Rehabilitation clinics need a gait trainer for patients who can't yet walk by themselves after a stroke or spinal injury: a powered lower limb exoskeleton that rides in a wheeled walking frame. It moves the hips and knees through a walking pattern, over the floor or with the feet in the air, and relieves part of the patient's weight. One attendant fits the patient from the front, then walks close behind and must reach the patient's back. Patients change several times a day, so settings must be quick and readable. A patient whose legs go limp must stay safely held.

It is used indoors on level floors, with no lead on the floor. Clinics buy from a catalogue and expect local repair with ordinary tools. The maker is a machining and sheet metal shop with a sewing bench. It can't pay for moulds or casting patterns at this volume.

| Need | Target or limit |
|---|---|
| Volume | 100 a year |
| Patient | up to 100 kg, 1.5 to 1.9 m |
| Hip width setting | at least 80 mm in all, both sides alike |
| Hip movement | 15° back to 90° forward |
| Knee movement | 0 to 90° |
| Joint torque to survive | 80 N m |
| Walking speed | 0.4 m/s |
| Weight relief | up to 450 N, within ±60 N as the pelvis moves 20 mm up and down |
| Lowest seat | 550 mm |
| Highest setting | tallest patient's soles off the floor |
| Lowering to a chair after an emergency stop or controller failure | 45 s |
| Emergency stops | one each for patient and attendant |
| Handrail load | 500 N down, 200 N sideways |
| Load on one foot | 1,000 N |
| Parked size, wheels turned any way | 1,250 wide, 1,250 long, 2,000 mm high |
| Clear floor width for the attendant | 550 mm |
| Battery running time | 4 h |
| Mass | 65 kg |

The designer's answer:

## What the patient asks of the machine

The machine carries 1,000 N of patient. I allow 384 N more for the moving carriage and legs.

Thigh and shank are each about 0.246 of stature, so 369 to 467 mm. I make the thigh adjustable from 360 to 480 mm and the shank from 350 to 470 mm.

The knee turns fastest in the swing: 23° in a twelfth of a stride. With a 780 mm stride, 0.4 m/s means 1.95 s a stride and 142°/s.

## Keeping the attendant's floor free

| Choice | Taken | Rejected, and why |
|---|---|---|
| Frame | Two columns joined only by a top beam | One central column needs a cross member at the floor, where the attendant steps |
| Lift | Two self-locking screws | A rope winch needs a brake to hold a patient without power |
| Weight relief | Long springs over the lift nuts | A 450 N counterweight alone weighs 46 kg, and the whole machine may weigh 65 kg |
| Hip and knee drive | Flat motor and strain wave gear | An in-line planetary motor like the lift's is 185 mm long; from the hip's face, 260 mm off centre, it reaches 445 mm, and the side tube starts at 422 mm |

The patient hangs 435 mm ahead of the lift screws, which bear the weight. Each guide rod carries two ball bushes 176 mm apart, so each bush takes 1,384 × 435 / (2 × 176) = 1,710 N against a static rating of 2,750 N.

That moment, 301 N m a side, pushes the column's head with about 294 N. Above the upper tie plate the column bends with at most 294 × 0.59 = 173 N m. The 38.1 × 1.6 tube has a section modulus of 1,607 mm³, which gives 108 MPa in S355.

## Lifting, floating and never pulling down

One 24 V gear motor turns both Tr16 x 2 screws by a toothed belt. At 300 rpm they lift 10 mm/s. With thread friction of 0.15 the screws are 21% efficient: 1,384 × 0.002 / (2π × 0.21) = 2.1 N m, against the motor's 4 N m. The lead angle is 2.4°, well under the friction angle, so the load stays put without a brake. The screws hang from thrust bearings and work in tension.

A rigid carriage can't follow a step at 10 mm/s. So the carriage rests on two springs of 2.5 N/mm, each standing on a nut carrier. They give 5 N/mm together, so 20 mm of pelvic movement changes the relief by ±50 N. Springs half as long would give ±100 N and fail. After 100 mm, at 500 N, polyurethane buffers take a patient who hangs fully. The spring tubes are open below: the nuts can lift the carriage but not drag it onto a patient.

## Driving hips and knees

All four joints share one drive. The motor's 0.5 N m × 100 × 0.7 gives 35 N m. Walking with the heaviest patient asks an estimated 31 N m at the hip, still to be tested. The knee's 160°/s is 2,670 rpm at the motor, so the motors are ordered with a winding for 2,700 rpm.

A crossed roller bearing, 50 x 80 x 13, carries the link without a second support. At 80 N m the stop dowel, 44.5 mm from the axis, takes 1,800 N, or 64 MPa in shear. The narrower shank bar, 19.05 x 12.7 mm with an M6 hole, sees 107 MPa; 7075 yields at about 500, which leaves room for the notches that the ticks make.

The ankle has no motor. Two preloaded plungers hold the foot level with about 3 N m.

## Fitting one patient after another

One handwheel turns a left and right hand screw and moves both hips by 50 mm each. Bars slide in the thigh and shank links, with ticks every 10 mm and two clamp screws. A slit block sets the hip's depth on two rods. Measuring hip width and depth by hand would be too slow for several patients a day, so both have scales. The depth rods have ticks every 10 mm, read at the hip block's rear face. A laser-cut rule on the right inner cheek lies behind the hip slider; each of its notches stands for 5 mm a side, or 10 mm in all. No scale has figures in the model yet; they must be added. A full change means loosening twelve clamp screws, so the time it takes is to be tested.

The patient sits in two padded leg straps, 500 N each, hung from the back plate and from the tips of the depth rods. The drives therefore never bear the body. The chest belt and shoulder straps only keep the trunk upright.

## Making a hundred a year

| Pieces | Material | Process, and what it asks |
|---|---|---|
| Rails, posts, columns | S355 tube | Sawn square and welded |
| Side tube, handrail | S235 tube | Bent on one 55 mm radius |
| Rod brackets, slide blocks, links | 6061; 7075 for hip and knee plates, ankle | Milled; inside corners suit a cutter |
| Depth rods, length bars | 7075 bar | Stock sections, cut and tapped, with milled ticks |
| Drive housings | 6061 | Turned, so that all seats run true, then milled |
| Control box, top cover, screw guards | 5052 sheet | Laser-cut and bent, with open corners |
| Nut carriers | Acetal | Milled; slides in its tube |
| Cable hoods, clamp covers | PA12 | Printed, as no mould pays |
| Cuff shells | ABS sheet | Cut flat and bent hot |
| Cuffs, belts, straps | Fabric | Laser-cut and sewn |

Bearings, gear sets, motors, screws, linear shafts, castors, buckles and stop buttons are bought.

## Power without a trailing lead

The 24 V, 32 Ah pack sits in the control box behind the patient's back. Its case of 240 x 130 x 70 mm holds seven groups of ten 18650 cells, 3.2 Ah each. Each drive has one power and one signal cable. The knee's cables hang in a 780 mm loop, long enough for the longest thigh raised to 100°.

Either stop button cuts all five motors. A held lever on the lid then feeds the lift by its own fuse, without the controller. If the motor itself fails, an 8 mm socket on the left screw winds the patient down.

## Building and repairing it

Side frames are welded and coated first. Drives, pelvis and slides are built on the bench. The carriage is hung from the top channel, then the side frames are pinned and screwed on. The lift motor, its belt, the top cover, the screw guards and the back plate follow. Each finished leg is screwed to its hip block, then come the cables, the box lid and the harness. A drive's board comes out after its cap, and a leg comes off at its hip block.

## Check against the brief

| Target | Verdict |
|---|---|
| Volume | Met: no piece needs a mould or casting pattern |
| 100 kg; 1.5 to 1.9 m | Leg lengths met; harness fit and strength to be tested |
| Hip width | Met: 100 mm in all |
| Hip, knee movement | Met: −20 to 100°; 0 to 100° |
| 80 N m | Stop and bars met; gear at peak to be tested |
| 0.4 m/s | Knee speed allows 0.45 m/s; to be tested with a patient |
| Relief | The springs give 450 N ± 50 N, which just reaches the buffers; what the bushes' friction adds is to be tested |
| Seat | Met: leg straps come down to 470 mm |
| Soles off the floor | 36 mm clear at the top switch; to be tested with the springs fully down |
| Lowering | From the top switch to a 550 mm seat is 434 mm, 43 s at rated speed; to be tested with a low battery |
| Stops | Met: box lid and left hip |
| Handrail, down | Met: at mid-span, 500 × 746 / 4 over 848 mm³ is 110 MPa in the rail; at its front end, 500 × 185 over 1,188 mm³ is 78 MPa in the side tube's dog-leg; S235 yields at 235 MPa |
| Handrail, sideways | Column strength met; its head joint and the sway to be tested |
| Foot | Met with the foot flat, as the sole passes the load straight to the floor; heel and toe contact to be tested |
| Size | Met: about 1,105 x 1,091 mm; 1,663 mm high with the carriage raised |
| Attendant's floor | Met: about 655 mm between inward-turned brake pedals, and 609 mm between the screw guards, which start 354 mm above the floor |
| Reach to the patient's back | Not shown: the back plate and the control box on it cover 324 mm of its width; reaching round them is to be tried, and the box moved and the plate narrowed if they're in the way |
| 4 h | Not shown yet: at an estimated 120 W, with a fifth of the charge kept back, four hours ask 120 × 4 / (0.8 × 24) = 25 Ah, and the 32 Ah pack still holds 25.6 Ah when aged to 80%. A 20 Ah pack would be 1.8 kg lighter, but last 3.2 h; the 120 W is still to be measured, and above 123 W the aged pack falls short and must grow |
| 65 kg | Missed: the estimate is about 78 kg, with 4.8 kg for the pack and 1.3 kg for the screw guards. I know no cheap way to shed 13 kg: will the buyer take that weight, as it only rolls on level floors? |

The free floor costs stiffness. If all 200 N of side load returns through the far castors, that column bends with 276 N m. This is 172 MPa, and 41 MPa more comes from the castors' offset. The tube is strong enough, at 213 MPa against 355, but a bare column would move about 27 mm. If the whole frame sways like that, the columns need a larger tube.

Three more weak spots stay open, as the buyer has yet to agree to them. The drives can't hold a thigh level, which would ask about 65 N m, so patients sit down and rise with both soles on the floor. The legs have no brakes and go limp without power; the leg straps hold the patient then. The guide rods and lift screws are bare, so they need regular wiping and greasing. The wiping is for the buyer to decide, but I don't accept screws that turn at 300 rpm beside the attendant's hair and sleeves: a fixed guard of 1.2 mm sheet stands behind each screw and on its inner side. It clears the carriage by 7 mm over the full travel, leaves the spring tube open below and comes off for greasing with four screws. The screw's front and outer side stay open, toward the guide rod and the column; the guard must be extended there, or shown to keep fingers and hair out as it is.

I won't release the model that follows until the scales have figures, the screw guards are extended or shown to be enough, the open tests are passed and the buyer has agreed to the weight and the weak spots.

design.py (build123d, millimetres) builds the pieces and their assembly, and ends with product, the parts list, where each made piece names the folder of its shop programs. Its other words: bodies: what moves as one, the first standing still; joins: how the copies of a body hold; joints: a tree, each at 0 in the pose drawn; flexible: thin and springy; stops: copies that meet at the end of a range; couples: gears, screws, belts and cables; followers: pushed along until they touch; rolls: how it runs on the floor; springs: their two ends; order: each copy with the way it comes from, and how far; show: about six seconds of the product at work; along: threaded on before the wire is fixed; slings: cloth or cord fast to two bodies; carries: the load of its use; yearly: how many are made in a year; spec: the ratings, loads, sizes and flows of such a product; drives: what moves each axis; tools: tool points with their payload; harnesses: wires and cables with their ends, holds and runs, cut to length. Part 1 of 5:

FILE: design.py
"""Gait trainer: a powered lower limb exoskeleton that rides in the gantry of a wheeled walking frame."""

import math
from contextlib import contextmanager

from build123d import *


# Sizes are in the wearer's frame: x to the left, -y forward, the columns at y = 0.
HEADING = Rot(0, 0, 90)  # on the floor it walks toward +x
LEAD_IN = 0.5
PITCH = {3: 0.5, 4: 0.7, 5: 0.8, 6: 1, 8: 1.25, 10: 1.5, 12: 1.75, 16: 2}  # ISO 261 coarse
TAP_DRILL = {3: 2.5, 4: 3.3, 5: 4.2, 6: 5, 8: 6.8, 10: 8.5, 12: 10.2, 16: 14}
CLEAR = {3: 3.4, 4: 4.5, 5: 5.5, 6: 6.6, 8: 9, 10: 11}  # ISO 273 medium
COUNTERBORE = {4: 7.5, 5: 9.5, 6: 11}
PIN_HOLE, PIN_SLIP = 5.98, 6.03  # for 6 m6 dowels
SHEET, PLATE, THICK_PLATE = 1.52, 4.76, 6.35

# Side frames
RAIL_X = 440
CASTOR_D, CASTOR_W, CASTOR_H, CASTOR_TRAIL = 100, 32, 142, 38
CASTOR_PLATE, CASTOR_HOLES, CASTOR_PLATE_T = (75, 95), (56, 75), 3
FRONT_CASTOR_Y, REAR_CASTOR_Y = -765, 125
BASE_W, BASE_H, BASE_R, TUBE_WALL = 38.1, 25.4, 3.5, 1.6
BASE_FRONT, BASE_REAR = -800, 150
BASE_Z = CASTOR_H + PLATE
BASE_TOP = BASE_Z + BASE_H
SIDE_D, SIDE_WALL, HANDRAIL_D, TUBE_BEND = 34.925, 1.4, 31.75, 55
SIDE_Z, DOGLEG_Z, HANDRAIL_Z = 850, 640, 1012
SIDE_FRONT, UPRIGHT_Y, TEE_Y = -795, -610, -705
TEE_D, TEE_WALL, TEE_L, TEE_SEAT, TEE_SPOT = 44.45, 4.6, 44, 19, 32.2
POST_Y, POST_D, POST_TOP = 60, 31.75, 1082
POST_COLLAR_T, WELD_GAP = 3.04, 0.1
SLEEVE_W, SLEEVE_WALL, SLEEVE_Z = 38.1, TUBE_WALL, (829, POST_TOP - POST_COLLAR_T)
SLEEVE_FRONT = POST_Y - SLEEVE_W / 2
COLUMN_D, COLUMN_WALL, LIGHT_WALL = 38.1, 1.6, 1.2
COLUMN_X = RAIL_X - (BASE_W + COLUMN_D) / 2
PLUG_RIM, PLUG_L, COLUMN_PIN, COLUMN_PINS_Y = 6, 18, (6, 20), 12.5
TIE_W, TIE_T, TIE_Z = 26, 9.53, (480, 790)
TIE_SPAN = math.hypot(RAIL_X - COLUMN_X, POST_Y)
VENT_D, VENT_AT, POST_VENT = 3, 30, 3.5  # lets the welding gas out

# Gantry and lift
BEAM_Z, BEAM_H, BEAM_L, BEAM_FRONT = 1378, 102, 880, -32
CHANNEL_W, CHANNEL_H, CHANNEL_L = 127, 50.8, 872
BEAM_Y = BEAM_FRONT + CHANNEL_W / 2
WEB_Z = BEAM_Z + PLATE
COVER_T, COVER_SCREWS_X, COVER_SCREWS_Z = 1.21, (-390, -325, -130, 130, 325, 390), 14
ROD_X, ROD_D, ROD_BORE = 358, 25, 15.6
SCREW_X, SCREW_Y, SCREW_D, SCREW_LEAD, JOURNAL_D = 350, 50, 16, 2, 12  # Tr16 x 2
LIFT_RANGE, COLLAR = (-345, 220), (ROD_D, 45, 15)  # down to a wearer who sits
CRANK_FLATS, CRANK_L, CRANK_HOLE = 8, 20, 16  # a socket winds the lift down if its motor fails
COLUMN_SEAT = COLUMN_D + 0.3  # room for the powder coat
HEAD_X, HEAD_Y, HEAD_H, HEAD_LOW, HEAD_SEAT = (322, 430), (-26, 70), 30, 16, 20
HEAD_SCREWS, HEAD_HOLE = ((332, 0), (385, 55), (418, 55)), 7  # play, to set the rods to the carriage
TOP_BEARING, THRUST_BEARING, THRUST_Z = (12, 28, 8), (12, 26, 9), 13  # 6001 and 51101
PULLEY_TEETH, PULLEY_L, PULLEY_BORE, PULLEY_Z, PULLEY_MID = 20, 28, 10, 37.5, 18  # HTD 5M
BELT_PITCH, BELT_TEETH, BELT_W, BELT_BACK, FLAT_DEPTH, PULLEY_KEY_L = 5, 308, 15, 1.17, 0.5, 20
IDLER_D, IDLER_W, IDLER_HUB, IDLER_THROW, IDLER_WRAP = 32, 18, 17, 3, math.radians(65)
PULLEY_R, IDLER_R, BELT_LEVEL = PULLEY_TEETH * BELT_PITCH / (2 * math.pi), IDLER_D / 2 + BELT_BACK, PULLEY_Z + PULLEY_L - PULLEY_MID
BELT_SPARE = (BELT_TEETH - PULLEY_TEETH) * BELT_PITCH / 2 - 2 * SCREW_X  # what each side gives to the loop round the motor
IDLER_RUN = (BELT_SPARE - (PULLEY_R + IDLER_R) * (IDLER_WRAP - math.sin(IDLER_WRAP))) / (1 - math.cos(IDLER_WRAP))
IDLER_X, IDLER_Y = (PULLEY_R + IDLER_R) * math.sin(IDLER_WRAP) + IDLER_RUN * math.cos(IDLER_WRAP), SCREW_Y - PULLEY_R - IDLER_R
MOTOR_Y = IDLER_Y + (PULLEY_R + IDLER_R) * math.cos(IDLER_WRAP) - IDLER_RUN * math.sin(IDLER_WRAP)
HAT_T, HAT_W, HAT_H, HAT_HALF, HAT_END, HAT_SCREWS = 3.04, 52, 27, 64, 96, (174, 32)
GEARMOTOR_D, GEARMOTOR_L, GEARMOTOR_BOSS, GEARMOTOR_PCD = 60, 185, 32, 44
BRACKET_Z, BRACKET_T, BRACKET_HALF, BRACKET_IN, BRACKET_OUT = 370, 30, 33, 335, 430
CLAMP_GAP, CLAMP_SCREWS_Y = 2, 26
SCREEN_X, SCREEN_FRONT, SCREEN_LIP, SCREEN_SCREWS = (305, 402), 12, 12, (344, (18, 34))  # the lift screws' guards
SCREEN_Y, SCREEN_FOOT = BEAM_FRONT + CHANNEL_W + 1.5 * COVER_T, BRACKET_Z - BRACKET_T / 2
ROD_SEAT, SCREW_BUSH = 22, (JOURNAL_D, 14, 12, 20)

THIGH, SHANK, ANKLE_H = 405, 400, 85
THIGH_RANGE, SHANK_RANGE = (360, 480), (350, 470)
HIP_RANGE, KNEE_RANGE, ANKLE_SWING, OVERRUN = (-20, 100), (0, 100), 20, 2
HIP_ANGLE, KNEE_ANGLE = {"left": 17, "right": 4}, {"left": 11, "right": 45}
HIP_X, HIP_Y, HIP_Z = 255, -385, 877  # x: the drive's mounting face

# Carriage and pelvis
HIP_DROP = 98
PELVIS_Z = HIP_Z + HIP_DROP
CARRIAGE_L, CARRIAGE_H, CARRIAGE_D, CARRIAGE_WALL, CARRIAGE_BACK = 756, 152.4, 50.8, 3.175, -38
CARRIAGE_FRONT = CARRIAGE_BACK - CARRIAGE_D
ACCESS_D = 15  # lets a screw and its key through the far wall
SLIDE_W, SPINE_T, JAW_Z, SLIDE_SCREWS_Z, JAW_SCREWS = 46, 8, (54, 117), (-64, -38, 38, 64), ((-18, 20), (18, 20), (0, -30))
BALL_BUSH, BALL_SEAT, BALL_DEPTH, RETAINER_T, RETAINER_HOLE = (ROD_D, 40, 58), 40.03, 58.2, 1.9, 31
LIMIT_EARLY, LIMIT_D, LIMIT_L, LIMIT_HOLE, LIMIT_GAP = 26, 8, 30, 8.2, 1.2  # the switches stop the lift so far short of the collars, which spares a finger
LIMIT_PLATE_T, LIMIT_SCREWS, LIMIT_SCREWS_Z = 3.04, 24, 102
SPRING_TUBE_W, SPRING_TUBE_L, SPRING_SEAT_T, SPRING_SPIGOT_H = 50.8, 300, 8, 8
LIMIT_Z = JAW_Z[1] + RETAINER_T + LIMIT_EARLY, JAW_Z[1] + SPRING_SEAT_T + LIMIT_EARLY  # below and above the carriage's middle
SPRING_ROOM, SPRING_AT, SLIDE_REAR = SPRING_TUBE_W - 2 * TUBE_WALL, (SCREW_X - ROD_X, SCREW_Y), SCREW_Y - SPRING_TUBE_W / 2
FLOAT_RANGE, CARRIER_T, TUBE_PLAY, BUFFER = (-100, 70), 16, 0.8, (25.4, 32)
FLOAT_D, FLOAT_WIRE, FLOAT_COILS, FLOAT_FREE, FLOAT_L = 44, 4, 16.25, 269, 192  # 2.5 N/mm each
CARRIER_Z = JAW_Z[1] - SPRING_SPIGOT_H - FLOAT_L - CARRIER_T
FLOAT_SENSOR, FLOAT_MAGNET, MAGNET_SEAT = (8, 13, 270), (6, 3), (5.9, 3.5)
NUT_D, NUT_L, NUT_FLANGE, NUT_FLANGE_T, NUT_PCD = 26, 26, 46, 8, 36
CROSS_Y, CROSS_D, CROSS_Z, CROSS_SEAT, CROSS_BUSH = -160, 16, 42, 10, (16, 18, 20)
WIDTH_D, WIDTH_LEAD, WIDTH_JOURNAL, WIDTH_NUT, WIDTH_NUT_X = 14, 3, 10, (24, 26), 28  # Tr14 x 3
WIDTH_RANGE, WIDTH_BUSH = (-45, 5), (WIDTH_JOURNAL, 12, 10, 18)
WIDTH_END_PLAY = 0.5  # the steel screw stays free between cheeks that aluminium shafts hold apart
DEPTH_X, DEPTH_D, DEPTH_Z, DEPTH_SEAT = 232, 19.05, 20, 30
DEPTH_RANGE = (-25, 20)  # the hip's axis stands 92 to 137 ahead of the sacral pad
DEPTH_FIX, DEPTH_BORE, WIDTH_SEAT = (8, 22), DEPTH_D + 0.05, WIDTH_NUT[0] + 0.05
HIP_BLOCK_H, HIP_SCREWS, HIP_SLIT = 86, (24, 36.5), 5.5
SLIDER_X, SLIDER_D, SLIDER_H, NOSE_W, NOSE_H, NOSE_Y = (-47, 43), 36, 116, 30, 68, -55
SLIDER_POCKETS = (76, 15, 26, 45)  # length, height, depth and spacing
DEPTH_REAR = CROSS_Y + NOSE_Y + DEPTH_SEAT
CHEEK_T, CHEEK_FRONT = 15, -195
BACK_SEAT, CHEEK_WINDOW = -235, 84  # the inner cheeks reach forward to the back plate
CHEEK_FOOT, CHEEK_SCREWS_Z = (22, 144), 64  # screwed close to the beam's stiff corners
INNER_CHEEK_X = DEPTH_X + SLIDER_X[0] + WIDTH_RANGE[0] - CHEEK_T / 2
END_CHEEK_X = DEPTH_X + SLIDER_X[1] + WIDTH_RANGE[1] + CHEEK_T / 2
RULE_Y, RULE_W, RULE_SCREWS, RULE_PITCH, RULE_NOTCH = 31, 22, 12, 5, (1.6, 8)  # half of a notch's length lies in the rule
WHEEL_D, WHEEL_L, WHEEL_HUB, WHEEL_HUB_L, WHEEL_X = 56, 34, 22, 16, -326
CLIP_D, CLIP_T, CLIP_REACH = 11, 1.2, 13
SLIDER_CLIP, CHEEK_CLIP_Y, BEAM_CLIP_X = (13, 47), 32, 240

# Drive: z runs outward along the joint's axis from the mounting face
DRIVE_D, DRIVE_L, CAP_D, CAP_END, CAP_WALL = 100, 70, 86, 103, 2
SPLIT_Z, MOUNT_PCD, MOUNT_N = 40, 90, 8
RELIEF_R, RELIEF_W, RELIEF_ARC, RELIEF_DEPTHS = 43.5, 8, 64, (20, 23)  # pockets between the housings' screws
ROLLER, ROLLER_Z, ROLLER_SHOULDER = (50, 80, 13), -2, (60, 68)  # crossed roller bearing
ROLLER_TOP, NIP = ROLLER_Z + ROLLER[2], 0.2  # housing and hub stand back by NIP, so that the screws clamp the rings
OUTPUT_PCD, OUTPUT_N, PILOT_D, PILOT_L = 40, 6, 30, 4
FLEX_Z, FLEX_BOSS, FLEX_BOSS_T, FLEX_BORE, FLEX_PCD, FLEX_N = 15, 32, 4.3, 16, 24, 8  # size 20 cup set
SPLINE_Z, SPLINE_D, SPLINE_W, SPLINE_PCD, SPLINE_N = FLEX_Z + 21.3, 70, 7.5, 62, 12
WAVE_L, WAVE_BORE, KEY, KEY_L, KEY_DEPTH = 12.2, 9, 3, 10, 1.8  # DIN 6885 key
CLAMP_RING_T, ORING_CORD, ORING_DEPTH = 2.28, 1.5, 1.2
MOTOR_WALL_Z, ROTOR_BEARING, ROTOR_BEARING_Z = 49.5, (12, 21, 5), (51, 75)  # 6801
STATOR_Z, STATOR_D, STATOR_BORE, STATOR_L, WINDING_H, ROTOR_BORE = 61.5, 60, 43, 10, 4.5, 33
SHIELD_Z, SHIELD_T, SHIELD_NOTCH, LEADS_R = 80, 3, (19, 4), 25.5
SPIGOT_D = CAP_D - 2 * CAP_WALL - 0.1
STANDOFF_H, STANDOFF_R, STANDOFF_ANGLES = 5, 34.5, (45, 135, 270)
DRIVE_BOARD_Z = SHIELD_Z + SHIELD_T + STANDOFF_H
DRIVE_BOARD_D, DRIVE_BOARD_TOP, BOARD_T = 79, 36, 1.6
BOARD_NOTCHES = ((-1, 23, 16), (1, 26, 12))  # side, how near the axis, width
CAP_SCREWS_Z, CAP_SCREW_ANGLES, CAP_WINDOW, CAP_WINDOW_R, CAP_WINDOW_Z = 75, (90, 210, 330), (28, 11.5), 2.5, 94.5
SENSOR_ROD_D, SENSOR_SEAT, SENSOR_ROD_Z, MAGNET = 3, 3.03, (3, 83), (6, 2.5)
HOLDER_D, HOLDER_FLOOR, HOLDER_POCKET, HOLDER_NECK, HOLDER_L = 7.938, 2, 6.1, 5, 7
HORN_W, HORN_TIE, HORN_WALL, HORN_END, HORN_Z = 14, 89, 2, 76, 92
GROMMET, LIFT_GROMMET, GROMMET_LIP = (9.5, 14, 18), (11.5, 19, 23), 2  # bore, hole and flange
CABLE_TURN = 45  # the sockets look up and back

# Links: in the drive's frame, y up the link
FIXED_T, LINK_Z, DISC_T, NECK_R, EDGE_R, BODY_START = 10, -23, 12, 20, 3, 53
STOP_R, STOP_PIN, STOP_SLOT, STOP_DEPTH = 44.5, (6, 16), 7, 6
CHANNEL_DEPTH, BAR_T, BAR_PLAY, CORNER_R = 13, 12.7, 0.2, 3.5
BAR_Z = LINK_Z + CHANNEL_DEPTH  # the floor of the channel
KNEE_STEP = LINK_Z + FIXED_T  # the knee drive sits this far inside the hip drive
THIGH_W, THIGH_END, THIGH_BAR_W, THIGH_BAR_L = 44, 265, 25.4, 217
SHANK_W, SHANK_END, SHANK_BAR_W, SHANK_BAR_L = 38, 296, 19.05, 213
BAR_CLAMP, BAR_FIX = (12, 42), (8, 22)  # screws, from a bar's top and bottom
SOCKET_TOP, SOCKET_BAR = 90, 58
TICK, TICK_PITCH = (6, 0.8, 0.3), 10  # the length is read at the link's end
ANKLE_W, ANKLE_Z, ANKLE_CHEEK, ANKLE_UNDER, ANKLE_TOP, ANKLE_BAR, ANKLE_HUB = 48, (-27, 11), -3, 14, 51, 21, 15
ANKLE_PIN, ANKLE_BUSH = (16, 35), (16, 18, 12, 24)  # ISO 7379 shoulder screw
STIRRUP_Z, STIRRUP_T, STIRRUP_IN, STIRRUP_W, STIRRUP_PAD, STIRRUP_LOW = -27.1, 23, -43, 60, 36, -68
ANKLE_BOSS, ANKLE_SINK = (26, 14), 10
RIDGE_Y = ANKLE_UNDER / math.cos(math.radians(ANKLE_SWING))
EAVES_Y = RIDGE_Y - STIRRUP_W / 2 * math.tan(math.radians(ANKLE_SWING))
SPRING_X, SPRING_D, SPRING_WIRE, SPRING_COILS, SPRING_FREE, SPRING_L, SPRING_PLUG = 19, 13.2, 2.5, 11, 49.5, 44, (16, 16)
PLUNGER_D, PLUNGER_BORE, PLUNGER_FLANGE, PLUNGER_TRAVEL, STRIKE_X = 6.9, 7.03, (12, 3), 6.6, 17.7
PLUNGER_SEAT = STIRRUP_LOW + SPRING_PLUG[1] + SPRING_L + PLUNGER_FLANGE[1]
GUARD_AT, GUARD_L, GUARD_W, GUARD_H, GUARD_R, GUARD_SCREWS = 208, 76, 64, 44, 22, (33, 90)
BAND_W, BAND_T, SIDE_PAD, SIDE_PAD_AT = 70, 4, (90, 130, 6), 160
LINK_BAND_W, LINK_BAND_AT, LINK_BAND_RISE = 20, 110, 10
TAPE_T = 1.5  # hook and loop, closed

# Cuffs: x runs from the link toward the leg, y backward
CUFF_AT, CUFF_RISE, CUFF_BRACKET_W, CUFF_BACK, CUFF_SCREWS, CUFF_FIX = 72, 20, 36, 87, (33, 20), (80, 113)
CUFF_CRANK, CUFF_SEAT, CUFF_LINER_T = 38, 1, 6  # the bracket steps up, clear of the calf at full bend
SHIN_BRACKET_T, SHIN_BEND = 7.94, 32
CUFF_W, CUFF_T, CUFF_X, CUFF_FRONT, CUFF_R, CUFF_REAR_R, FLAP_T, FLAP_W = 75, 4, (11, 178), -85, 65, (60, 55), 3, 64
FLAP_WRAP, CUFF_TAPE_W, CUFF_TAPE_WRAP = 50, 50, 75
SHIN_AT, SHIN_BRACKET_W, SHIN_FRONT, SHIN_END, SHIN_SCREWS, SHIN_FIX = 140, 44, -82, 148, (28, 24), 10
SHIN_X, SHIN_HALF, SHIN_R, SHIN_STRAP_W, STRAP_T, SHELL_T, SHELL_H, LINER_T = 91, 75, 55, 64, 3, 3, 160, 8
SHIN_BACK, SHIN_LAP, SHIN_TAPE_W = 45, (60, 20), 60  # closed on a calf of 350; how far its two ends curl past the back

# Feet: from the ankle's axis, on the middle of the foot
FOOT_W, HEEL_Y, TOE_Y, SOLE_T, FOOT_BEND, FLANGE_TOP, FOOT_SCREWS_Z = 132, 70, -160, 5, 9.6, -42, -54
HEEL_FLANGE, TOE_FLANGE = (-76, 60), (-138, -102)
STIRRUP_SCREWS, HEEL_SCREWS, INSTEP_Y, TOE_STRAP_Y = (-10, 10), (34, 50), -56, -120
HEEL_H, HEEL_BACK, HEEL_R, FOOT_STRAP_W = 50, 92, 34, 38
INSTEP_H, INSTEP_LEAN, TOE_STRAP_H, TOE_STRAP_LEAN = 72, -10, 48, 12
INSTEP_R, TOE_STRAP_R, LAP_ANGLE = 54, 34, 50

# Back plate, control box and harness
BACK_T, BACK_W, BACK_TOP = THICK_PLATE, 324, 420
BACK_Y = BACK_SEAT - BACK_T
BACK_BAR = (215, 252)  # the cross bar between the windows ties all four uprights
BACK_PAD, BACK_PAD_AT = (176, 220, 20), 295
BOX, BOX_AT, BOX_LIP, LID_T = (300, 330, 100), 246, 18, 3
BOX_SCREWS, LID_SCREWS = ((-60, -4.5), (60, -4.5), (-60, 136.5), (60, 136.5)), (125, 310)
MAIN_BOARD, MAIN_BOARD_Y, MAIN_BOARD_Z, MAIN_SCREWS = (292, 116), -88, 8, (122, 104)
PORT, PORT_PITCH, PORT_Z = (28, 13), 34, 15
BATTERY, BATTERY_Y, BATTERY_STRAP_W, BATTERY_SCREWS_X, BATTERY_PAD_T, BATTERY_GAP = (240, 130, 70), 66, 40, 136, 3, 2
BATTERY_STOP = (5.3, 10, 18)
COMB, COMB_HOOD, COMB_TIE, COMB_SCREWS_Y, COMB_SCREWS_Z = (136, 2 * PORT_Z, 4.5), 34, 47, 60, 16
BUNG_T, TOGGLE_AT, TOGGLE_HOLE = 10, (-100, -105), 12.2
STOP_HOLE, STOP_AT, SWITCH_AT, SWITCH_HOLE = 22.3, (100, -105), (-58, 84), (19.2, 12.9)  # IEC 60947-5-1 panel hole
STATION, STATION_AT, STATION_SCREWS, STATION_GLAND = (40, 40, 62), 66, 28, 14  # the wearer's stop button
GLAND_AT, GLAND_HOLE, LEAD_D = (-5, 70), 12.2, 4.6
BELT_Z, BELT_H, BELT_T, BELT_HALF, BELT_FRONT = 1095, 110, 5, 195, -468
BELT_FLAP, BELT_TAB, BELT_TAB_Y = (210, 120), (50, 120), -371
BELT_REAR_R, WING_R, WING_LAP, BELT_TAPE_W = 80, 65, 80, 100
SHOULDER_X, SHOULDER_W, SHOULDER_CROWN, SHOULDER_R, CHEST_Z, SHOULDER_BUCKLE, TAIL_Z = 125, 50, (-345, 1440), (50, 90), 1270, 146, 985
SHOULDER_PAD, SHOULDER_PAD_AT = (72, 130, BELT_T), 114
WEB_W, WEB_T, LOOP_L, BUCKLE_BARS = 38, 2, 70, 52
EYE_R = (BELT_T + WEB_T) / 2  # webbing turns round a bar as thick as the padding that it is then sewn to
KEEPER_W, KEEPER_EAR, KEEPER_FOOT, BELT_KEEPER_X, SHOULDER_KEEPER_Z, LEG_KEEPER_Z = 14, 4.2, 16, 55, 1265, 1000
SEAT_X, SEAT_Z, LEG_SPLAY, LEG_BENDS, LEG_PAD = 27, HIP_Z - 87, 20, (120, 55), (50, BELT_T)
GROIN_AT, GROIN_SPLAY, GROIN_LAP, GROIN_BUCKLE = 75, 48, 22, 111  # where the groin strap is sewn on the leg strap, and turns off to the lug
GROIN = SEAT_X + GROIN_AT * math.sin(math.radians(LEG_SPLAY)), SEAT_Z + GROIN_AT * math.cos(math.radians(LEG_SPLAY))
LUG_AT, LUG_BAR, LUG_SLOT, LUG_R, LUG_THREAD = 196, 10, 6, 12, (8, 14)
HIP_BELT_Z, HIP_BELT_HALF, HIP_BELT_FRONT, HIP_BELT_R, HIP_BELT_TAIL, HIP_PAD_W = 950, 165, -455, (100, 50), 115, 60
SACRAL_PAD, SACRAL_TONGUE = (100, 80, 20), (64, -45)
SIDE_STRAP_W, SIDE_STRAP_T, SIDE_STRAP_ENDS = 30, 2, ((217, -286, 1040), (160, -399, 1362))


# ---- Features that many pieces share

UP = (Align.CENTER, Align.CENTER, Align.MIN)
DOWN = (Align.CENTER, Align.CENTER, Align.MAX)


def facing(at, way):
    """A place whose z points along way."""
    return Plane(origin=at, z_dir=way).location


def polar(radius, angle):
    return radius * math.cos(math.radians(angle)), radius * math.sin(math.radians(angle))


def half_section(profile):
    """The (radius, z) outline of a round piece, ready to revolve."""
    return Face(Wire.make_polygon([(r, 0, z) for r, z in profile]))


def span(x, y, radius=0, mode=Mode.ADD):
    """A rectangle from x[0] to x[1] and y[0] to y[1]."""
    with Locations((sum(x) / 2, sum(y) / 2)):
        if radius:
            RectangleRounded(abs(x[1] - x[0]), abs(y[1] - y[0]), radius, mode=mode)
        else:
            Rectangle(abs(x[1] - x[0]), abs(y[1] - y[0]), mode=mode)


def bore(d, depth):
    Cylinder(d / 2, depth, align=DOWN, mode=Mode.SUBTRACT)


def seat(d, depth):
    """A fitting bore with its lead-in."""
    hole = half_section([(0, 0), (d / 2 + LEAD_IN, 0), (d / 2, -LEAD_IN), (d / 2, -depth), (0, -depth)])
    add(Solid.revolve(hole, 360, Axis.Z), mode=Mode.SUBTRACT)


def tapped(d, depth):
    """A blind thread; the tap drill runs two pitches deeper."""
    core, end = TAP_DRILL[d] / 2, depth + 2 * PITCH[d]
    hole = half_section([(0, 0), (d / 2, 0), (d / 2, -depth), (core, -depth), (core, -end), (0, -end - core * math.tan(math.radians(20)))])
    add(Solid.revolve(hole, 360, Axis.Z), mode=Mode.SUBTRACT)


def strip(path, t):
    """The edge view of a strip t thick whose middle follows path; a corner is (x, y, radius of the middle)."""
    points = [Vector(p[0], p[1]) for p in path]
    ways = [(b - a).normalized() for a, b in zip(points, points[1:])]
    edges, ends = [], []
    for side in (t / 2, -t / 2):
        aside = lambda way: Vector(-way.Y, way.X) * side
        start = last = points[0] + aside(ways[0])
        for corner, (*_, radius), a, b in zip(points[1:], path[1:-1], ways, ways[1:]):
            half = math.acos(a.dot(b)) / 2
            enter, leave = corner - a * radius * math.tan(half) + aside(a), corner + b * radius * math.tan(half) + aside(b)
            crown = corner + (b - a).normalized() * radius * (1 / math.cos(half) - 1) + aside((a + b).normalized())
            edges += [Edge.make_line(last, enter)] if (enter - last).length > 1e-6 else []
            edges.append(Edge.make_three_point_arc(enter, crown, leave))
            last = leave
        edges.append(Edge.make_line(last, points[-1] + aside(ways[-1])))
        ends.append((start, points[-1] + aside(ways[-1])))
    return Face(Wire(edges + [Edge.make_line(a, b) for a, b in zip(*ends)]))


def wrap(x, y, flat, radius, angle, tail):
    """The path of a strip that lies across (x, y) for the length flat, and curves back by angle at both ends."""
    tangent = radius * math.tan(math.radians(angle / 2))
    corner, (out, back) = flat / 2 + tangent, polar(tangent + tail, angle)
    return [(x - corner - out, y + back), (x - corner, y, radius), (x + corner, y, radius), (x + corner + out, y + back)]


def trail(start, heading, *legs):
    """The path of a strip that sets off along heading; a leg is a straight length, or the (radius, angle) of a bend to the left."""
    at, path = Vector(start), [start]
    for leg in legs:
        if isinstance(leg, tuple):
            radius, angle = leg
            leg = radius * math.tan(math.radians(abs(angle) / 2))
            at += Vector(polar(leg, heading))
            path.append((at.X, at.Y, radius))
            heading += angle
        at += Vector(polar(leg, heading))
    return path + [(at.X, at.Y)]


def hat(half, height, end, t):
    """The path of a hat section that stands on y = 0, with half and height clear inside."""
    x, top, radius = half + t / 2, height + t / 2, 1.8 * t
    return [(-end, t / 2), (-x, t / 2, radius), (-x, top, radius), (x, top, radius), (x, t / 2, radius), (end, t / 2)]


def tray(length, width, height, t, lip=0):
    """A sheet tray on z = 0 with four walls and open corners; the two walls across y may have a lip turned in."""
    edge = 2 * t
    Box(length - 2 * edge, width - 2 * edge, t, align=UP)
    for turn, out, along, turned_in in ((0, length, width, 0), (180, length, width, 0), (90, width, length, lip), (270, width, length, lip)):
        x = (out - t) / 2
        top = [(x, height - t / 2, 1.5 * t), (out / 2 - turned_in, height - t / 2)] if turned_in else [(x, height)]
        wall = Rot(0, 0, turn) * (Plane.XZ * strip([(x - 10, t / 2), (x, t / 2, 1.5 * t), *top], t))
        extrude(wall, along / 2 - edge - t, both=True)


def tube(d, wall, length):
    with BuildPart() as part:
        with BuildSketch():
            Circle(d / 2)
            Circle(d / 2 - wall, mode=Mode.SUBTRACT)
        extrude(amount=length)
    return part.part


def bent_tube(d, wall, corners):
    """A tube that starts forward and follows the (y, z) corners."""
    with BuildPart() as part:
        with BuildLine(Plane.YZ) as path:
            FilletPolyline(*corners, radius=TUBE_BEND)
        with BuildSketch(Plane((0, *corners[0]), x_dir=(1, 0, 0), z_dir=(0, -1, 0))):
            Circle(d / 2)
            Circle(d / 2 - wall, mode=Mode.SUBTRACT)
        sweep(path=path.wire())
        with Locations((0, corners[0][0] - VENT_AT, corners[0][1])):
            bore(VENT_D, d)
    return part.part


def pad(width, height, t, radius):
    with BuildPart() as part:
        with BuildSketch():
            RectangleRounded(width, height, radius)
        extrude(amount=t)
    return part.part


# ---- Side frames

SIDE_PATH = [(SLEEVE_FRONT, SIDE_Z), (SIDE_FRONT, SIDE_Z), (SIDE_FRONT, DOGLEG_Z), (UPRIGHT_Y, DOGLEG_Z), (UPRIGHT_Y, BASE_TOP)]
HANDRAIL_PATH = [(SLEEVE_FRONT, HANDRAIL_Z), (TEE_Y, HANDRAIL_Z), (TEE_Y, SIDE_Z + TEE_SEAT)]
COLUMN_L = WEB_Z + HEAD_SEAT - PLUG_RIM - BASE_Z


def make_base_rail():
    with BuildPart() as rail:
        with BuildSketch():
            RectangleRounded(BASE_W, BASE_H, BASE_R)
            RectangleRounded(BASE_W - 2 * TUBE_WALL, BASE_H - 2 * TUBE_WALL, BASE_R - TUBE_WALL, mode=Mode.SUBTRACT)
        extrude(amount=BASE_REAR - BASE_FRONT)
    return rail.part


def make_front_pad():
    with BuildPart() as plate:
        with BuildSketch():
            RectangleRounded(*CASTOR_PLATE, 8)
            with GridLocations(*CASTOR_HOLES, 2, 2):
                Circle(CLEAR[6] / 2, mode=Mode.SUBTRACT)
        extrude(amount=PLATE)
    return plate.part


def make_rear_pad():
    with BuildPart() as plate:
        with BuildSketch() as outline:
            Rectangle(*CASTOR_PLATE)
            span((COLUMN_X - RAIL_X - 25, BASE_W / 2 + 5), (-REAR_CASTOR_Y - 25, -CASTOR_PLATE[1] / 2))  # the column stands on this lug
            fillet(outline.vertices(), 6)
            with GridLocations(*CASTOR_HOLES, 2, 2):
                Circle(CLEAR[6] / 2, mode=Mode.SUBTRACT)
        extrude(amount=PLATE)
    return plate.part


def make_side_tube():
    return bent_tube(SIDE_D, SIDE_WALL, SIDE_PATH)


def make_handrail():
    return bent_tube(HANDRAIL_D, LIGHT_WALL, HANDRAIL_PATH)


def make_tee_sleeve():
    with BuildPart() as tee:
        with BuildSketch(Plane.YZ):
            Circle(TEE_D / 2)
            Circle(TEE_D / 2 - TEE_WALL, mode=Mode.SUBTRACT)
        extrude(amount=TEE_L / 2, both=True)
        with Locations((0, 0, TEE_D)):
            bore(TEE_SPOT, TEE_D - TEE_SEAT)  # the handrail stands on this spot face
    return tee.part


def make_rear_post():
    with BuildPart() as post:
        add(tube(POST_D, LIGHT_WALL, POST_TOP - BASE_TOP))
        with Locations(facing((0, POST_D / 2, POST_TOP - BASE_TOP - VENT_AT), (0, 1, 0))):
            bore(POST_VENT, POST_D / 2)
    return post.part


def make_post_collar():
    """One closes each end of the sleeve, welded all round to it and to the post that runs through both."""
    with BuildPart() as collar:
        with BuildSketch():
            RectangleRounded(SLEEVE_W, SLEEVE_W, SLEEVE_WALL + 1)
            Circle(POST_D / 2 + WELD_GAP, mode=Mode.SUBTRACT)
        extrude(amount=POST_COLLAR_T)
    return collar.part


def make_post_sleeve():
    with BuildPart() as sleeve:
        with BuildSketch():
            RectangleRounded(SLEEVE_W, SLEEVE_W, SLEEVE_WALL + 1)
            RectangleRounded(SLEEVE_W - 2 * SLEEVE_WALL, SLEEVE_W - 2 * SLEEVE_WALL, 1, mode=Mode.SUBTRACT)
        extrude(amount=SLEEVE_Z[1] - SLEEVE_Z[0])
    return sleeve.part


def make_column():
    return tube(COLUMN_D, COLUMN_WALL, COLUMN_L)


PLUG_R = COLUMN_D / 2 - COLUMN_WALL - 0.1  # the gap for the braze
COLUMN_PLUG_PROFILE = [(0, -PLUG_L), (PLUG_R - 1, -PLUG_L), (PLUG_R, 1 - PLUG_L), (PLUG_R, -PLUG_RIM), (18.5, -PLUG_RIM), (18.5, -1), (17.5, 0), (0, 0)]


def make_column_plug():
    with BuildPart() as plug:
        revolve(half_section(COLUMN_PLUG_PROFILE))
        bore(10, PLUG_L)
        with Locations((0, COLUMN_PINS_Y), (0, -COLUMN_PINS_Y)):
            bore(PIN_SLIP, PLUG_L)
    return plug.part


def make_tie_plate():
    with BuildPart() as tie:
        with BuildSketch():
            span((COLUMN_D / 2 - 3, TIE_SPAN - POST_D / 2 + 3.5), (-TIE_W / 2, TIE_W / 2))
            Circle(COLUMN_D / 2 + WELD_GAP, mode=Mode.SUBTRACT)
            with Locations((TIE_SPAN, 0)):
                Circle(POST_D / 2 + WELD_GAP, mode=Mode.SUBTRACT)
        extrude(amount=TIE_T)
    return tie.part


# ---- Gantry


def make_left_rod_bracket():
    with BuildPart() as bracket:
        with BuildSketch() as outline:
            span((BRACKET_IN - COLUMN_X, -CLAMP_GAP / 2), (-BRACKET_HALF, BRACKET_HALF))
            span((BRACKET_IN - COLUMN_X, 2 * SCREW_X - BRACKET_IN - COLUMN_X), (0, SCREW_Y + SCREW_X - BRACKET_IN))
            fillet(outline.vertices().filter_by(lambda v: v.X < -CLAMP_GAP), 8)
            Circle(COLUMN_SEAT / 2, mode=Mode.SUBTRACT)
        extrude(amount=BRACKET_T / 2, both=True)
        with Locations((ROD_X - COLUMN_X, 0, BRACKET_T / 2)):
            seat(ROD_D, ROD_SEAT)
        for side in (1, -1):
            with Locations(facing((SCREW_X - COLUMN_X, SCREW_Y, side * BRACKET_T / 2), (0, 0, side))):
                seat(SCREW_BUSH[1], BRACKET_T)
            with Locations(facing((-CLAMP_GAP / 2, side * CLAMP_SCREWS_Y, 0), (1, 0, 0))):
                tapped(6, 14)
        with Locations(facing((ROD_X - COLUMN_X, -BRACKET_HALF, 0), (0, -1, 0))):
            bore(6, BRACKET_HALF)  # set screw for the rod
        with Locations(*[facing((SCREEN_SCREWS[0] - COLUMN_X, y, -BRACKET_T / 2), (0, 0, -1)) for y in SCREEN_SCREWS[1]]):
            tapped(4, 9)  # for the screw guard
    return bracket.part


def make_right_rod_bracket():
    with BuildPart() as bracket:
        mirror(make_left_rod_bracket(), Plane.YZ)
    return bracket.part


def make_bracket_cap():
    with BuildPart() as cap:
        with BuildSketch() as outline:
            span((CLAMP_GAP / 2, BRACKET_OUT - COLUMN_X), (-BRACKET_HALF, BRACKET_HALF))
            fillet(outline.vertices().group_by(Axis.X)[-1], 2)
            Circle(COLUMN_SEAT / 2, mode=Mode.SUBTRACT)
        extrude(amount=BRACKET_T / 2, both=True)
        with Locations(*[facing((BRACKET_OUT - COLUMN_X, y, 0), (1, 0, 0)) for y in (-CLAMP_SCREWS_Y, CLAMP_SCREWS_Y)]):
            bore(CLEAR[6], BRACKET_OUT - COLUMN_X)
    return cap.part


def make_top_channel():
    with BuildPart() as channel:
        with BuildSketch(Plane.YZ):
            span((BEAM_FRONT, BEAM_FRONT + CHANNEL_W), (0, CHANNEL_H))
            span((BEAM_FRONT + PLATE, BEAM_FRONT + CHANNEL_W - PLATE), (PLATE, CHANNEL_H), mode=Mode.SUBTRACT)
        extrude(amount=CHANNEL_L / 2, both=True)
        with BuildSketch():
            for x, y, d in ((COLUMN_X, 0, COLUMN_D + 2), (ROD_X, 0, ROD_D + 2), (SCREW_X, SCREW_Y, 23), *[(*at, HEAD_HOLE) for at in HEAD_SCREWS]):
                with Locations((x, y), (-x, y)):
                    Circle(d / 2)
            with Locations((0, MOTOR_Y)):
                Circle(GEARMOTOR_D / 2 + 2)
                with GridLocations(*HAT_SCREWS, 2, 2):
                    Circle(5 / 2)
        extrude(amount=PLATE, mode=Mode.SUBTRACT)
        with Locations(*[facing((x, BEAM_Y + side * CHANNEL_W / 2, COVER_SCREWS_Z), (0, side, 0)) for x in COVER_SCREWS_X for side in (1, -1)]):
            bore(4, PLATE)
    return channel.part


def make_left_head_block():
    with BuildPart() as block:
        with BuildSketch():
            span(HEAD_X, HEAD_Y, 6)
        extrude(amount=HEAD_H)
        with BuildSketch(Plane.XY.offset(HEAD_LOW)):
            span(HEAD_X, (-HEAD_Y[0], HEAD_Y[1]))
        extrude(amount=HEAD_H, mode=Mode.SUBTRACT)
        for x, y, d, depth in ((COLUMN_X, 0, COLUMN_SEAT, HEAD_SEAT), (ROD_X, 0, ROD_D, HEAD_SEAT), (SCREW_X, SCREW_Y, *TOP_BEARING[1:])):
            with Locations(facing((x, y, 0), (0, 0, -1))):
                seat(d, depth)
        with Locations((COLUMN_X, 0, HEAD_H)):
            bore(CLEAR[10], HEAD_H)
            with Locations((0, COLUMN_PINS_Y), (0, -COLUMN_PINS_Y)):
                bore(PIN_HOLE, HEAD_H)  # two dowels keep the side frame from swinging out
        with Locations((SCREW_X, SCREW_Y, HEAD_LOW)):
            bore(THRUST_BEARING[1] + 1, HEAD_LOW - THRUST_Z)
            bore(19, HEAD_LOW)
        with Locations(*[facing((x, y, 0), (0, 0, -1)) for x, y in HEAD_SCREWS]):
            bore(6, HEAD_H)
    return block.part


def make_right_head_block():
    with BuildPart() as block:
        mirror(make_left_head_block(), Plane.YZ)
    return block.part


def make_motor_bracket():
    with BuildPart() as bracket:
        extrude(Plane.XZ * strip(hat(HAT_HALF, HAT_H, HAT_END, HAT_T), HAT_T), HAT_W / 2, both=True)
        Hole(GEARMOTOR_BOSS / 2 + 0.1)
        with PolarLocations(GEARMOTOR_PCD / 2, 4, 45):
            Hole(CLEAR[5] / 2)
        with GridLocations(*HAT_SCREWS, 2, 2):
            Hole(CLEAR[5] / 2)
        with Locations((0, IDLER_Y - MOTOR_Y)), GridLocations(2 * (IDLER_X + IDLER_THROW), 0, 2, 1):
            Hole(CLINCH[6][0] / 2)
    return bracket.part


def make_top_cover():
    with BuildPart() as cover:
        tray(BEAM_L, CHANNEL_W + 2 * COVER_T, BEAM_H, COVER_T)
        with Locations(*[facing((x, 0, BEAM_H - COVER_SCREWS_Z), (0, 1, 0)) for x in COVER_SCREWS_X]):
            Hole(5 / 2)
        with Locations((SCREW_X, BEAM_Y - SCREW_Y)):
            Hole(CRANK_HOLE / 2)
    return cover.part


def make_left_screw_guard():
    """It keeps hair and sleeves off the lift screw; its foot lies under the rod bracket, and its top shares the cover's screws."""
    (inner, outer), t, top = SCREEN_X, COVER_T, BEAM_Z - SCREEN_FOOT
    with BuildPart() as guard:
        section = strip([(inner, SCREEN_FRONT), (inner, SCREEN_Y, 1.5 * t), (outer, SCREEN_Y, 1.5 * t), (outer, SCREEN_Y - SCREEN_LIP)], t)
        extrude(Pos(0, 0, 2) * section, top - 4, dir=(0, 0, 1))
        with BuildSketch(Plane.XZ.offset(-SCREEN_Y - t / 2)):
            span((inner + 4, outer - 4), (top - 60, top + 2 * COVER_SCREWS_Z), 4)
            with Locations(*[(x, top + COVER_SCREWS_Z) for x in COVER_SCREWS_X[4:]]):
                Circle(CLEAR[4] / 2, mode=Mode.SUBTRACT)
        extrude(amount=t)
        foot_section = strip([(inner, 14), (inner, -t / 2, 1.5 * t), (SCREEN_SCREWS[0] + 8, -t / 2)], t)
        extrude(Plane.XZ.offset(-SCREEN_FRONT) * foot_section, 28, dir=(0, 1, 0))
        with Locations(*[(SCREEN_SCREWS[0], y, 0) for y in SCREEN_SCREWS[1]]):
            bore(CLEAR[4], 2 * t)
    return guard.part


def make_right_screw_guard():
    with BuildPart() as guard:
        mirror(make_left_screw_guard(), Plane.YZ)
    return guard.part


# ---- Carriage and pelvis

BEAM_SCREWS = [(s * ROD_X, z, 1) for s in (1, -1) for z in SLIDE_SCREWS_Z]  # x, z, and the wall that it holds
BEAM_SCREWS += [(s * x, z, -1) for s in (1, -1) for x in (INNER_CHEEK_X, END_CHEEK_X) for z in (-CHEEK_SCREWS_Z, CHEEK_SCREWS_Z)]


def make_carriage_beam():
    with BuildPart() as beam:
        with BuildSketch(Plane.YZ):
            RectangleRounded(CARRIAGE_D, CARRIAGE_H, CARRIAGE_WALL + 1)
            RectangleRounded(CARRIAGE_D - 2 * CARRIAGE_WALL, CARRIAGE_H - 2 * CARRIAGE_WALL, 1, mode=Mode.SUBTRACT)
        extrude(amount=CARRIAGE_L / 2, both=True)
        with Locations(*[facing((x, 0, z), (0, -wall, 0)) for x, z, wall in BEAM_SCREWS]):
            bore(CLEAR[8], CARRIAGE_D)
        with Locations(*[facing((x, 0, z), (0, wall, 0)) for x, z, wall in BEAM_SCREWS]):
            bore(ACCESS_D, CARRIAGE_D)
        with Locations((BEAM_CLIP_X, 0, CARRIAGE_H / 2)):
            bore(4, CARRIAGE_WALL)
    return beam.part


def make_slide_block():
    """Two jaws with a ball bush each; the spring seat shuts the upper one in, and the retainer the lower."""
    with BuildPart() as block:
        with BuildSketch(Plane.YZ):
            span((CARRIAGE_BACK, SLIDE_REAR), (-JAW_Z[1], JAW_Z[1]))
            span((CARRIAGE_BACK + SPINE_T, SLIDE_W), (-JAW_Z[0], JAW_Z[0]), 10, Mode.SUBTRACT)
        extrude(amount=SLIDE_W / 2, both=True)
        for side in (1, -1):
            with Locations(facing((0, 0, side * JAW_Z[1]), (0, 0, side))):
                seat(BALL_SEAT, BALL_DEPTH)
            with Locations(*[facing((x, y, side * JAW_Z[1]), (0, 0, side)) for x, y in JAW_SCREWS]):
                tapped(5, 14)
            with Locations(*[facing((x / 2, CARRIAGE_BACK, side * LIMIT_SCREWS_Z), (0, -1, 0)) for x in (-LIMIT_SCREWS, LIMIT_SCREWS)]):
                tapped(4, 9)
        Hole(ROD_D / 2 + 1)
        with Locations(*[facing((0, CARRIAGE_BACK, z), (0, -1, 0)) for z in SLIDE_SCREWS_Z]):
            bore(8, -CARRIAGE_BACK)
    return block.part


def jaw_plate(rim, inner_rim):
    """The outline of a plate on a jaw of the left slide block; it reaches past the spring tube by the rims."""
    half, (x, y) = SPRING_TUBE_W / 2, SPRING_AT
    with BuildSketch() as outline:
        Polygon((-SLIDE_W / 2, CARRIAGE_BACK), (SLIDE_W / 2, CARRIAGE_BACK), (SLIDE_W / 2, SLIDE_REAR), (x + half + rim, y + half + rim),
                (x - half - inner_rim, y + half + rim), (x - half - inner_rim, SLIDE_REAR), align=None)
        fillet(outline.vertices(), TUBE_WALL + 1)
        Circle(RETAINER_HOLE / 2, mode=Mode.SUBTRACT)
        with Locations(*JAW_SCREWS):
            Circle(CLEAR[5] / 2, mode=Mode.SUBTRACT)
    return outline.sketch


def make_left_spring_seat():
    """It lies on the spring, and the carriage hangs from it; the spring tube is screwed to its spigot."""
    spigot = SPRING_ROOM - TUBE_PLAY
    with BuildPart() as plate:
        extrude(jaw_plate(0, 0), SPRING_SEAT_T)
        with BuildSketch(), Locations(SPRING_AT):
            RectangleRounded(spigot, spigot, 12)
        extrude(amount=-SPRING_SPIGOT_H)
        with Locations(SPRING_AT):
            Hole(SCREW_D / 2 + 3)
            with Locations(*[facing((side * spigot / 2, 0, -SPRING_SPIGOT_H / 2), (side, 0, 0)) for side in (1, -1)]):
                tapped(4, 8)
    return plate.part


def make_right_spring_seat():
    with BuildPart() as plate:
        mirror(make_left_spring_seat(), Plane.YZ)
    return plate.part


def make_bush_retainer():
    """It also steadies the spring tube and its sensor."""
    with BuildPart() as plate:
        extrude(jaw_plate(4, 4 + FLOAT_SENSOR[0]), RETAINER_T / 2, both=True)
        with BuildSketch(), Locations(SPRING_AT):
            RectangleRounded(SPRING_TUBE_W + TUBE_PLAY, SPRING_TUBE_W + TUBE_PLAY, TUBE_WALL)
            with Locations((-SPRING_TUBE_W / 2, 0)):
                RectangleRounded(2 * FLOAT_SENSOR[0] + TUBE_PLAY, FLOAT_SENSOR[1] + TUBE_PLAY, 0.5)
        extrude(amount=RETAINER_T, both=True, mode=Mode.SUBTRACT)
    return plate.part


def make_spring_tube():
    """It hangs from z = 0, keeps fingers off the spring and the nut, and holds the nut carrier from turning."""
    with BuildPart() as guard:
        with BuildSketch():
            RectangleRounded(SPRING_TUBE_W, SPRING_TUBE_W, TUBE_WALL + 1)
            RectangleRounded(SPRING_ROOM, SPRING_ROOM, 1, mode=Mode.SUBTRACT)
        extrude(amount=-SPRING_TUBE_L)
        with Locations(facing((0, 0, -SPRING_SPIGOT_H / 2), (1, 0, 0))):
            Hole(CLEAR[4] / 2)
    return guard.part


def make_switch_bracket():
    """The bottom switch stands at the slot's inner end, the top one at its outer end."""
    with BuildPart() as bracket:
        with BuildSketch() as outline:
            foot, tip = LIMIT_SCREWS / 2 + 8, LIMIT_Z[1] - LIMIT_SCREWS_Z + 11
            Polygon((-foot, -8), (foot, -8), (10, tip), (-10, tip), align=None)
            fillet(outline.vertices(), 4)
            with GridLocations(LIMIT_SCREWS, 0, 2, 1):
                Circle(CLEAR[4] / 2, mode=Mode.SUBTRACT)
            with Locations((0, sum(LIMIT_Z) / 2 - LIMIT_SCREWS_Z)):
                SlotCenterToCenter(LIMIT_Z[1] - LIMIT_Z[0], LIMIT_HOLE, rotation=90, mode=Mode.SUBTRACT)
        extrude(amount=LIMIT_PLATE_T)
    return bracket.part


def make_nut_carrier():
    """It slides in the greased spring tube, which is open below: the nut can lift the carriage, but never pull it down."""
    width = SPRING_ROOM - TUBE_PLAY
    with BuildPart() as carrier:
        with BuildSketch():
            RectangleRounded(width, width, 4)
        extrude(amount=CARRIER_T)
        Hole(NUT_D / 2 + 0.25)  # the nut finds its own place on the screw
        with PolarLocations(NUT_PCD / 2, 4, 45):
            Hole(5 / 2)
        with Locations(facing((-width / 2, 0, CARRIER_T / 2), (-1, 0, 0))):
            bore(*MAGNET_SEAT)
    return carrier.part


def make_float_spring():
    return tube(FLOAT_D, FLOAT_WIRE, FLOAT_L)


def cheek_blank(front):
    """x runs backward from the width screw; the rear edge is screwed to the carriage beam."""
    rear = CARRIAGE_FRONT - CROSS_Y
    with BuildSketch() as outline:
        span((front - CROSS_Y, rear), (-SLIDER_H / 2, SLIDER_H / 2))
        fillet(outline.vertices().group_by(Axis.X)[0], 6)
        span((rear - CHEEK_FOOT[0], rear), (-CHEEK_FOOT[1] / 2, CHEEK_FOOT[1] / 2))
        fillet(outline.vertices().group_by(Axis.X)[-2], 6)
        span((18, rear - 14), (-CHEEK_WINDOW / 2, CHEEK_WINDOW / 2), 10, Mode.SUBTRACT)
    extrude(outline.sketch, CHEEK_T / 2, both=True)
    with Locations(*[facing((rear, z, 0), (1, 0, 0)) for z in (-CHEEK_SCREWS_Z, CHEEK_SCREWS_Z)]):
        tapped(8, 16)


def make_inner_cheek():
    with BuildPart() as cheek:
        cheek_blank(BACK_SEAT)
        with BuildSketch():
            span((BACK_SEAT - CROSS_Y + 12, -18), (10 - CROSS_Z, CROSS_Z - 10), 10)
        extrude(amount=CHEEK_T, both=True, mode=Mode.SUBTRACT)
        Hole(WIDTH_D / 2 + 1.5)
        with Locations(*[facing((0, z, side * CHEEK_T / 2), (0, 0, side)) for z in (-CROSS_Z, CROSS_Z) for side in (1, -1)]):
            seat(CROSS_D, CHEEK_T)
        with Locations(*[facing((RULE_Y + side * RULE_SCREWS / 2, SLIDER_H / 2, 0), (0, 1, 0)) for side in (1, -1)]):
            tapped(4, 9)  # for the width rule, on the right
        with Locations(*[facing((BACK_SEAT - CROSS_Y, z, 0), (-1, 0, 0)) for z in (-CROSS_Z, CROSS_Z)]):
            tapped(8, 16)
    return cheek.part


def make_width_rule():
    """It lies behind the right slider, whose inner face is read at the notches."""
    notches = [CHEEK_T / 2 + out for out in range(0, WIDTH_RANGE[1] - WIDTH_RANGE[0] + 1, RULE_PITCH)]
    with BuildPart() as rule:
        with BuildSketch():
            span((-CHEEK_T / 2, notches[-1] + 7), (-RULE_W / 2, RULE_W / 2), 2)
            with GridLocations(0, RULE_SCREWS, 1, 2):
                Circle(CLEAR[4] / 2, mode=Mode.SUBTRACT)
            with Locations(*[(x, RULE_W / 2) for x in notches]):
                Rectangle(*RULE_NOTCH, mode=Mode.SUBTRACT)
        extrude(amount=SHEET)
    return rule.part


def make_end_cheek():
    with BuildPart() as cheek:
        cheek_blank(CHEEK_FRONT)
        with Locations((0, 0, CHEEK_T / 2)):
            seat(WIDTH_BUSH[1], CHEEK_T)
            with Locations((0, CROSS_Z), (0, -CROSS_Z)):
                seat(CROSS_D, CROSS_SEAT)
                bore(CLEAR[6], CHEEK_T)
        with Locations(*[facing((CHEEK_CLIP_Y, side * SLIDER_H / 2, 0), (0, side, 0)) for side in (1, -1)]):
            tapped(4, 9)
    return cheek.part

def make_hip_slider():
    with BuildPart() as slider:
        with BuildSketch(Plane.XZ):
            span(SLIDER_X, (-SLIDER_H / 2, SLIDER_H / 2), 4)
        extrude(amount=SLIDER_D / 2, both=True)
        with BuildSketch(Plane.XZ):
            RectangleRounded(NOSE_W, NOSE_H, 10)
        extrude(amount=-NOSE_Y)
        with BuildSketch(Plane.XZ.offset(-SLIDER_D / 2)), Locations((sum(SLIDER_X) / 2, 0)), GridLocations(0, SLIDER_POCKETS[3], 1, 2):
            RectangleRounded(*SLIDER_POCKETS[:2], 6.5)
        extrude(amount=SLIDER_POCKETS[2], mode=Mode.SUBTRACT)
        for x, side in zip(SLIDER_X, (-1, 1)):
            with Locations(*[facing((x, 0, z), (side, 0, 0)) for z in (-CROSS_Z, CROSS_Z)]):
                seat(CROSS_BUSH[1], CROSS_BUSH[2] + 1)
                bore(CROSS_D + 1, SLIDER_X[1] - SLIDER_X[0])
        with Locations(facing((SLIDER_X[1], 0, 0), (1, 0, 0))):
            seat(WIDTH_SEAT, SLIDER_X[1] - WIDTH_NUT_X + WIDTH_NUT[1] / 2)
            bore(WIDTH_D + 3, SLIDER_X[1] - SLIDER_X[0])
        with Locations(*[facing((0, NOSE_Y, z), (0, -1, 0)) for z in (-DEPTH_Z, DEPTH_Z)]):
            seat(DEPTH_BORE, DEPTH_SEAT)
        with Locations(*[facing((NOSE_W / 2, NOSE_Y + DEPTH_SEAT - y, z), (1, 0, 0)) for y in DEPTH_FIX for z in (-DEPTH_Z, DEPTH_Z)]):
            bore(CLEAR[6], NOSE_W / 2)  # cross screws keep the rods from turning
        with Locations(facing((WIDTH_NUT_X, -SLIDER_D / 2, 0), (0, -1, 0))):
            bore(6, SLIDER_D / 2)  # set screw for the nut
        with Locations(*[facing((SLIDER_CLIP[0], -SLIDER_D / 2, side * SLIDER_CLIP[1]), (0, -1, 0)) for side in (1, -1)]):
            tapped(4, 7)
    return slider.part


DEPTH_FRONT = HIP_Y - DEPTH_RANGE[1] - THIGH_W / 2  # the sling lug on the rods' tips is the front stop
DEPTH_L, LUG_Y = DEPTH_REAR - DEPTH_FRONT, DEPTH_FRONT - PLATE / 2
DEPTH_STOP = DEPTH_REAR - HIP_Y + DEPTH_RANGE[0] - THIGH_W / 2 - 10.5 / 2  # a screw's head is the rear stop
DEPTH_TICKS = [DEPTH_REAR - HIP_Y + depth - THIGH_W / 2 for depth in range(DEPTH_RANGE[0], DEPTH_RANGE[1] + 1, TICK_PITCH)]  # read at the hip block's rear face
DEPTH_ROD_PROFILE = [(0, 0), (DEPTH_D / 2 - 1, 0), (DEPTH_D / 2, 1), (DEPTH_D / 2, DEPTH_L - 1), (DEPTH_D / 2 - 1, DEPTH_L), (0, DEPTH_L)]


def make_depth_rod():
    with BuildPart() as rod:
        revolve(half_section(DEPTH_ROD_PROFILE))
        with Locations(*[facing((0, 0, z), (0, 1, 0)) for z in (*DEPTH_FIX, DEPTH_STOP)]):
            Hole(6 / 2)
        with Locations((0, 0, DEPTH_L)):
            tapped(*LUG_THREAD)
        with BuildSketch(Plane.YZ.offset(DEPTH_D / 2)), Locations(*[(0, along) for along in DEPTH_TICKS]):
            SlotOverall(*TICK[:2])
        extrude(amount=-TICK[2], mode=Mode.SUBTRACT)
    return rod.part


def make_sling_lug():
    """It ties the tips of both depth rods, and carries the front of a leg strap; x runs outward from the rods, y up."""
    bar, half = Pos(GROIN[0] - DEPTH_X, GROIN[1] - PELVIS_Z) * Rot(0, 0, -GROIN_SPLAY) * Pos(0, LUG_AT + 1), WEB_W / 2 + 1.5
    corners = [(bar * Pos(*at)).position for at in ((-half - 8, LUG_SLOT + 8), (-half - 8, -LUG_BAR), (half + 8, -LUG_BAR))]
    with BuildPart() as lug:
        with BuildSketch() as outline:
            Polygon((-LUG_R, -DEPTH_Z - LUG_R), (LUG_R, -DEPTH_Z - LUG_R), (LUG_R, DEPTH_Z + LUG_R), *[(p.X, p.Y) for p in corners], align=None)
            fillet(outline.vertices(), 9)
            with Locations(bar):
                span((-half, half), (0, LUG_SLOT), 1.5, Mode.SUBTRACT)
            with GridLocations(0, 2 * DEPTH_Z, 1, 2):
                Circle(CLEAR[8] / 2, mode=Mode.SUBTRACT)
        extrude(amount=PLATE / 2, both=True)
    return lug.part


def make_hip_block():
    """Two screws across the slit clamp it on both depth rods."""
    half = HIP_X - FIXED_T - DEPTH_X
    with BuildPart() as block:
        with BuildSketch():
            RectangleRounded(2 * half, HIP_BLOCK_H, 4)
            Rectangle(HIP_SLIT, 2 * DEPTH_Z, mode=Mode.SUBTRACT)
        extrude(amount=THIGH_W / 2, both=True)
        with Locations(*[facing((0, y, side * THIGH_W / 2), (0, 0, side)) for y in (-DEPTH_Z, DEPTH_Z) for side in (1, -1)]):
            seat(DEPTH_BORE, THIGH_W)
        with Locations(Plane.YZ.offset(half)):
            with GridLocations(2 * HIP_SCREWS[1], HIP_SCREWS[0], 2, 2):
                tapped(6, 13)
            with GridLocations(0, HIP_SCREWS[0], 1, 2):
                bore(CLEAR[6], half)
                bore(6, 2 * half)
    return block.part


def make_stop_bracket():
    with BuildPart() as bracket:
        with BuildSketch():
            span((-THIGH_W / 2, THIGH_W / 2), (HIP_SCREWS[1] - 10, STATION_AT + 12), 4)
            with Locations((0, HIP_SCREWS[1])), GridLocations(HIP_SCREWS[0], 0, 2, 1):
                Circle(CLEAR[6] / 2, mode=Mode.SUBTRACT)
            with Locations((0, STATION_AT)), GridLocations(STATION_SCREWS, 0, 2, 1):
                Circle(CLEAR[4] / 2, mode=Mode.SUBTRACT)
        extrude(amount=PLATE)
    return bracket.part


WHEEL_END = WHEEL_HUB_L + WHEEL_L
HANDWHEEL_PROFILE = [(0, 0), (WHEEL_HUB / 2 - 1, 0), (WHEEL_HUB / 2, 1), (WHEEL_HUB / 2, WHEEL_HUB_L), (WHEEL_D / 2 - 3, WHEEL_HUB_L), (WHEEL_D / 2, WHEEL_HUB_L + 3),
                     (WHEEL_D / 2, WHEEL_END - 3), (WHEEL_D / 2 - 3, WHEEL_END), (0, WHEEL_END)]


def make_handwheel():
    with BuildPart() as wheel:
        revolve(half_section(HANDWHEEL_PROFILE))
        with Locations(facing((0, 0, 0), (0, 0, -1))):
            bore(WIDTH_JOURNAL, WHEEL_END)
        with Locations(facing((0, WHEEL_HUB / 2, WHEEL_HUB_L / 2), (0, 1, 0))):
            bore(4, WHEEL_HUB / 2)
    return wheel.part


# ---- Drive

DRIVE_R, C, CUP_ROOM = DRIVE_D / 2, LEAD_IN, (27, 26)
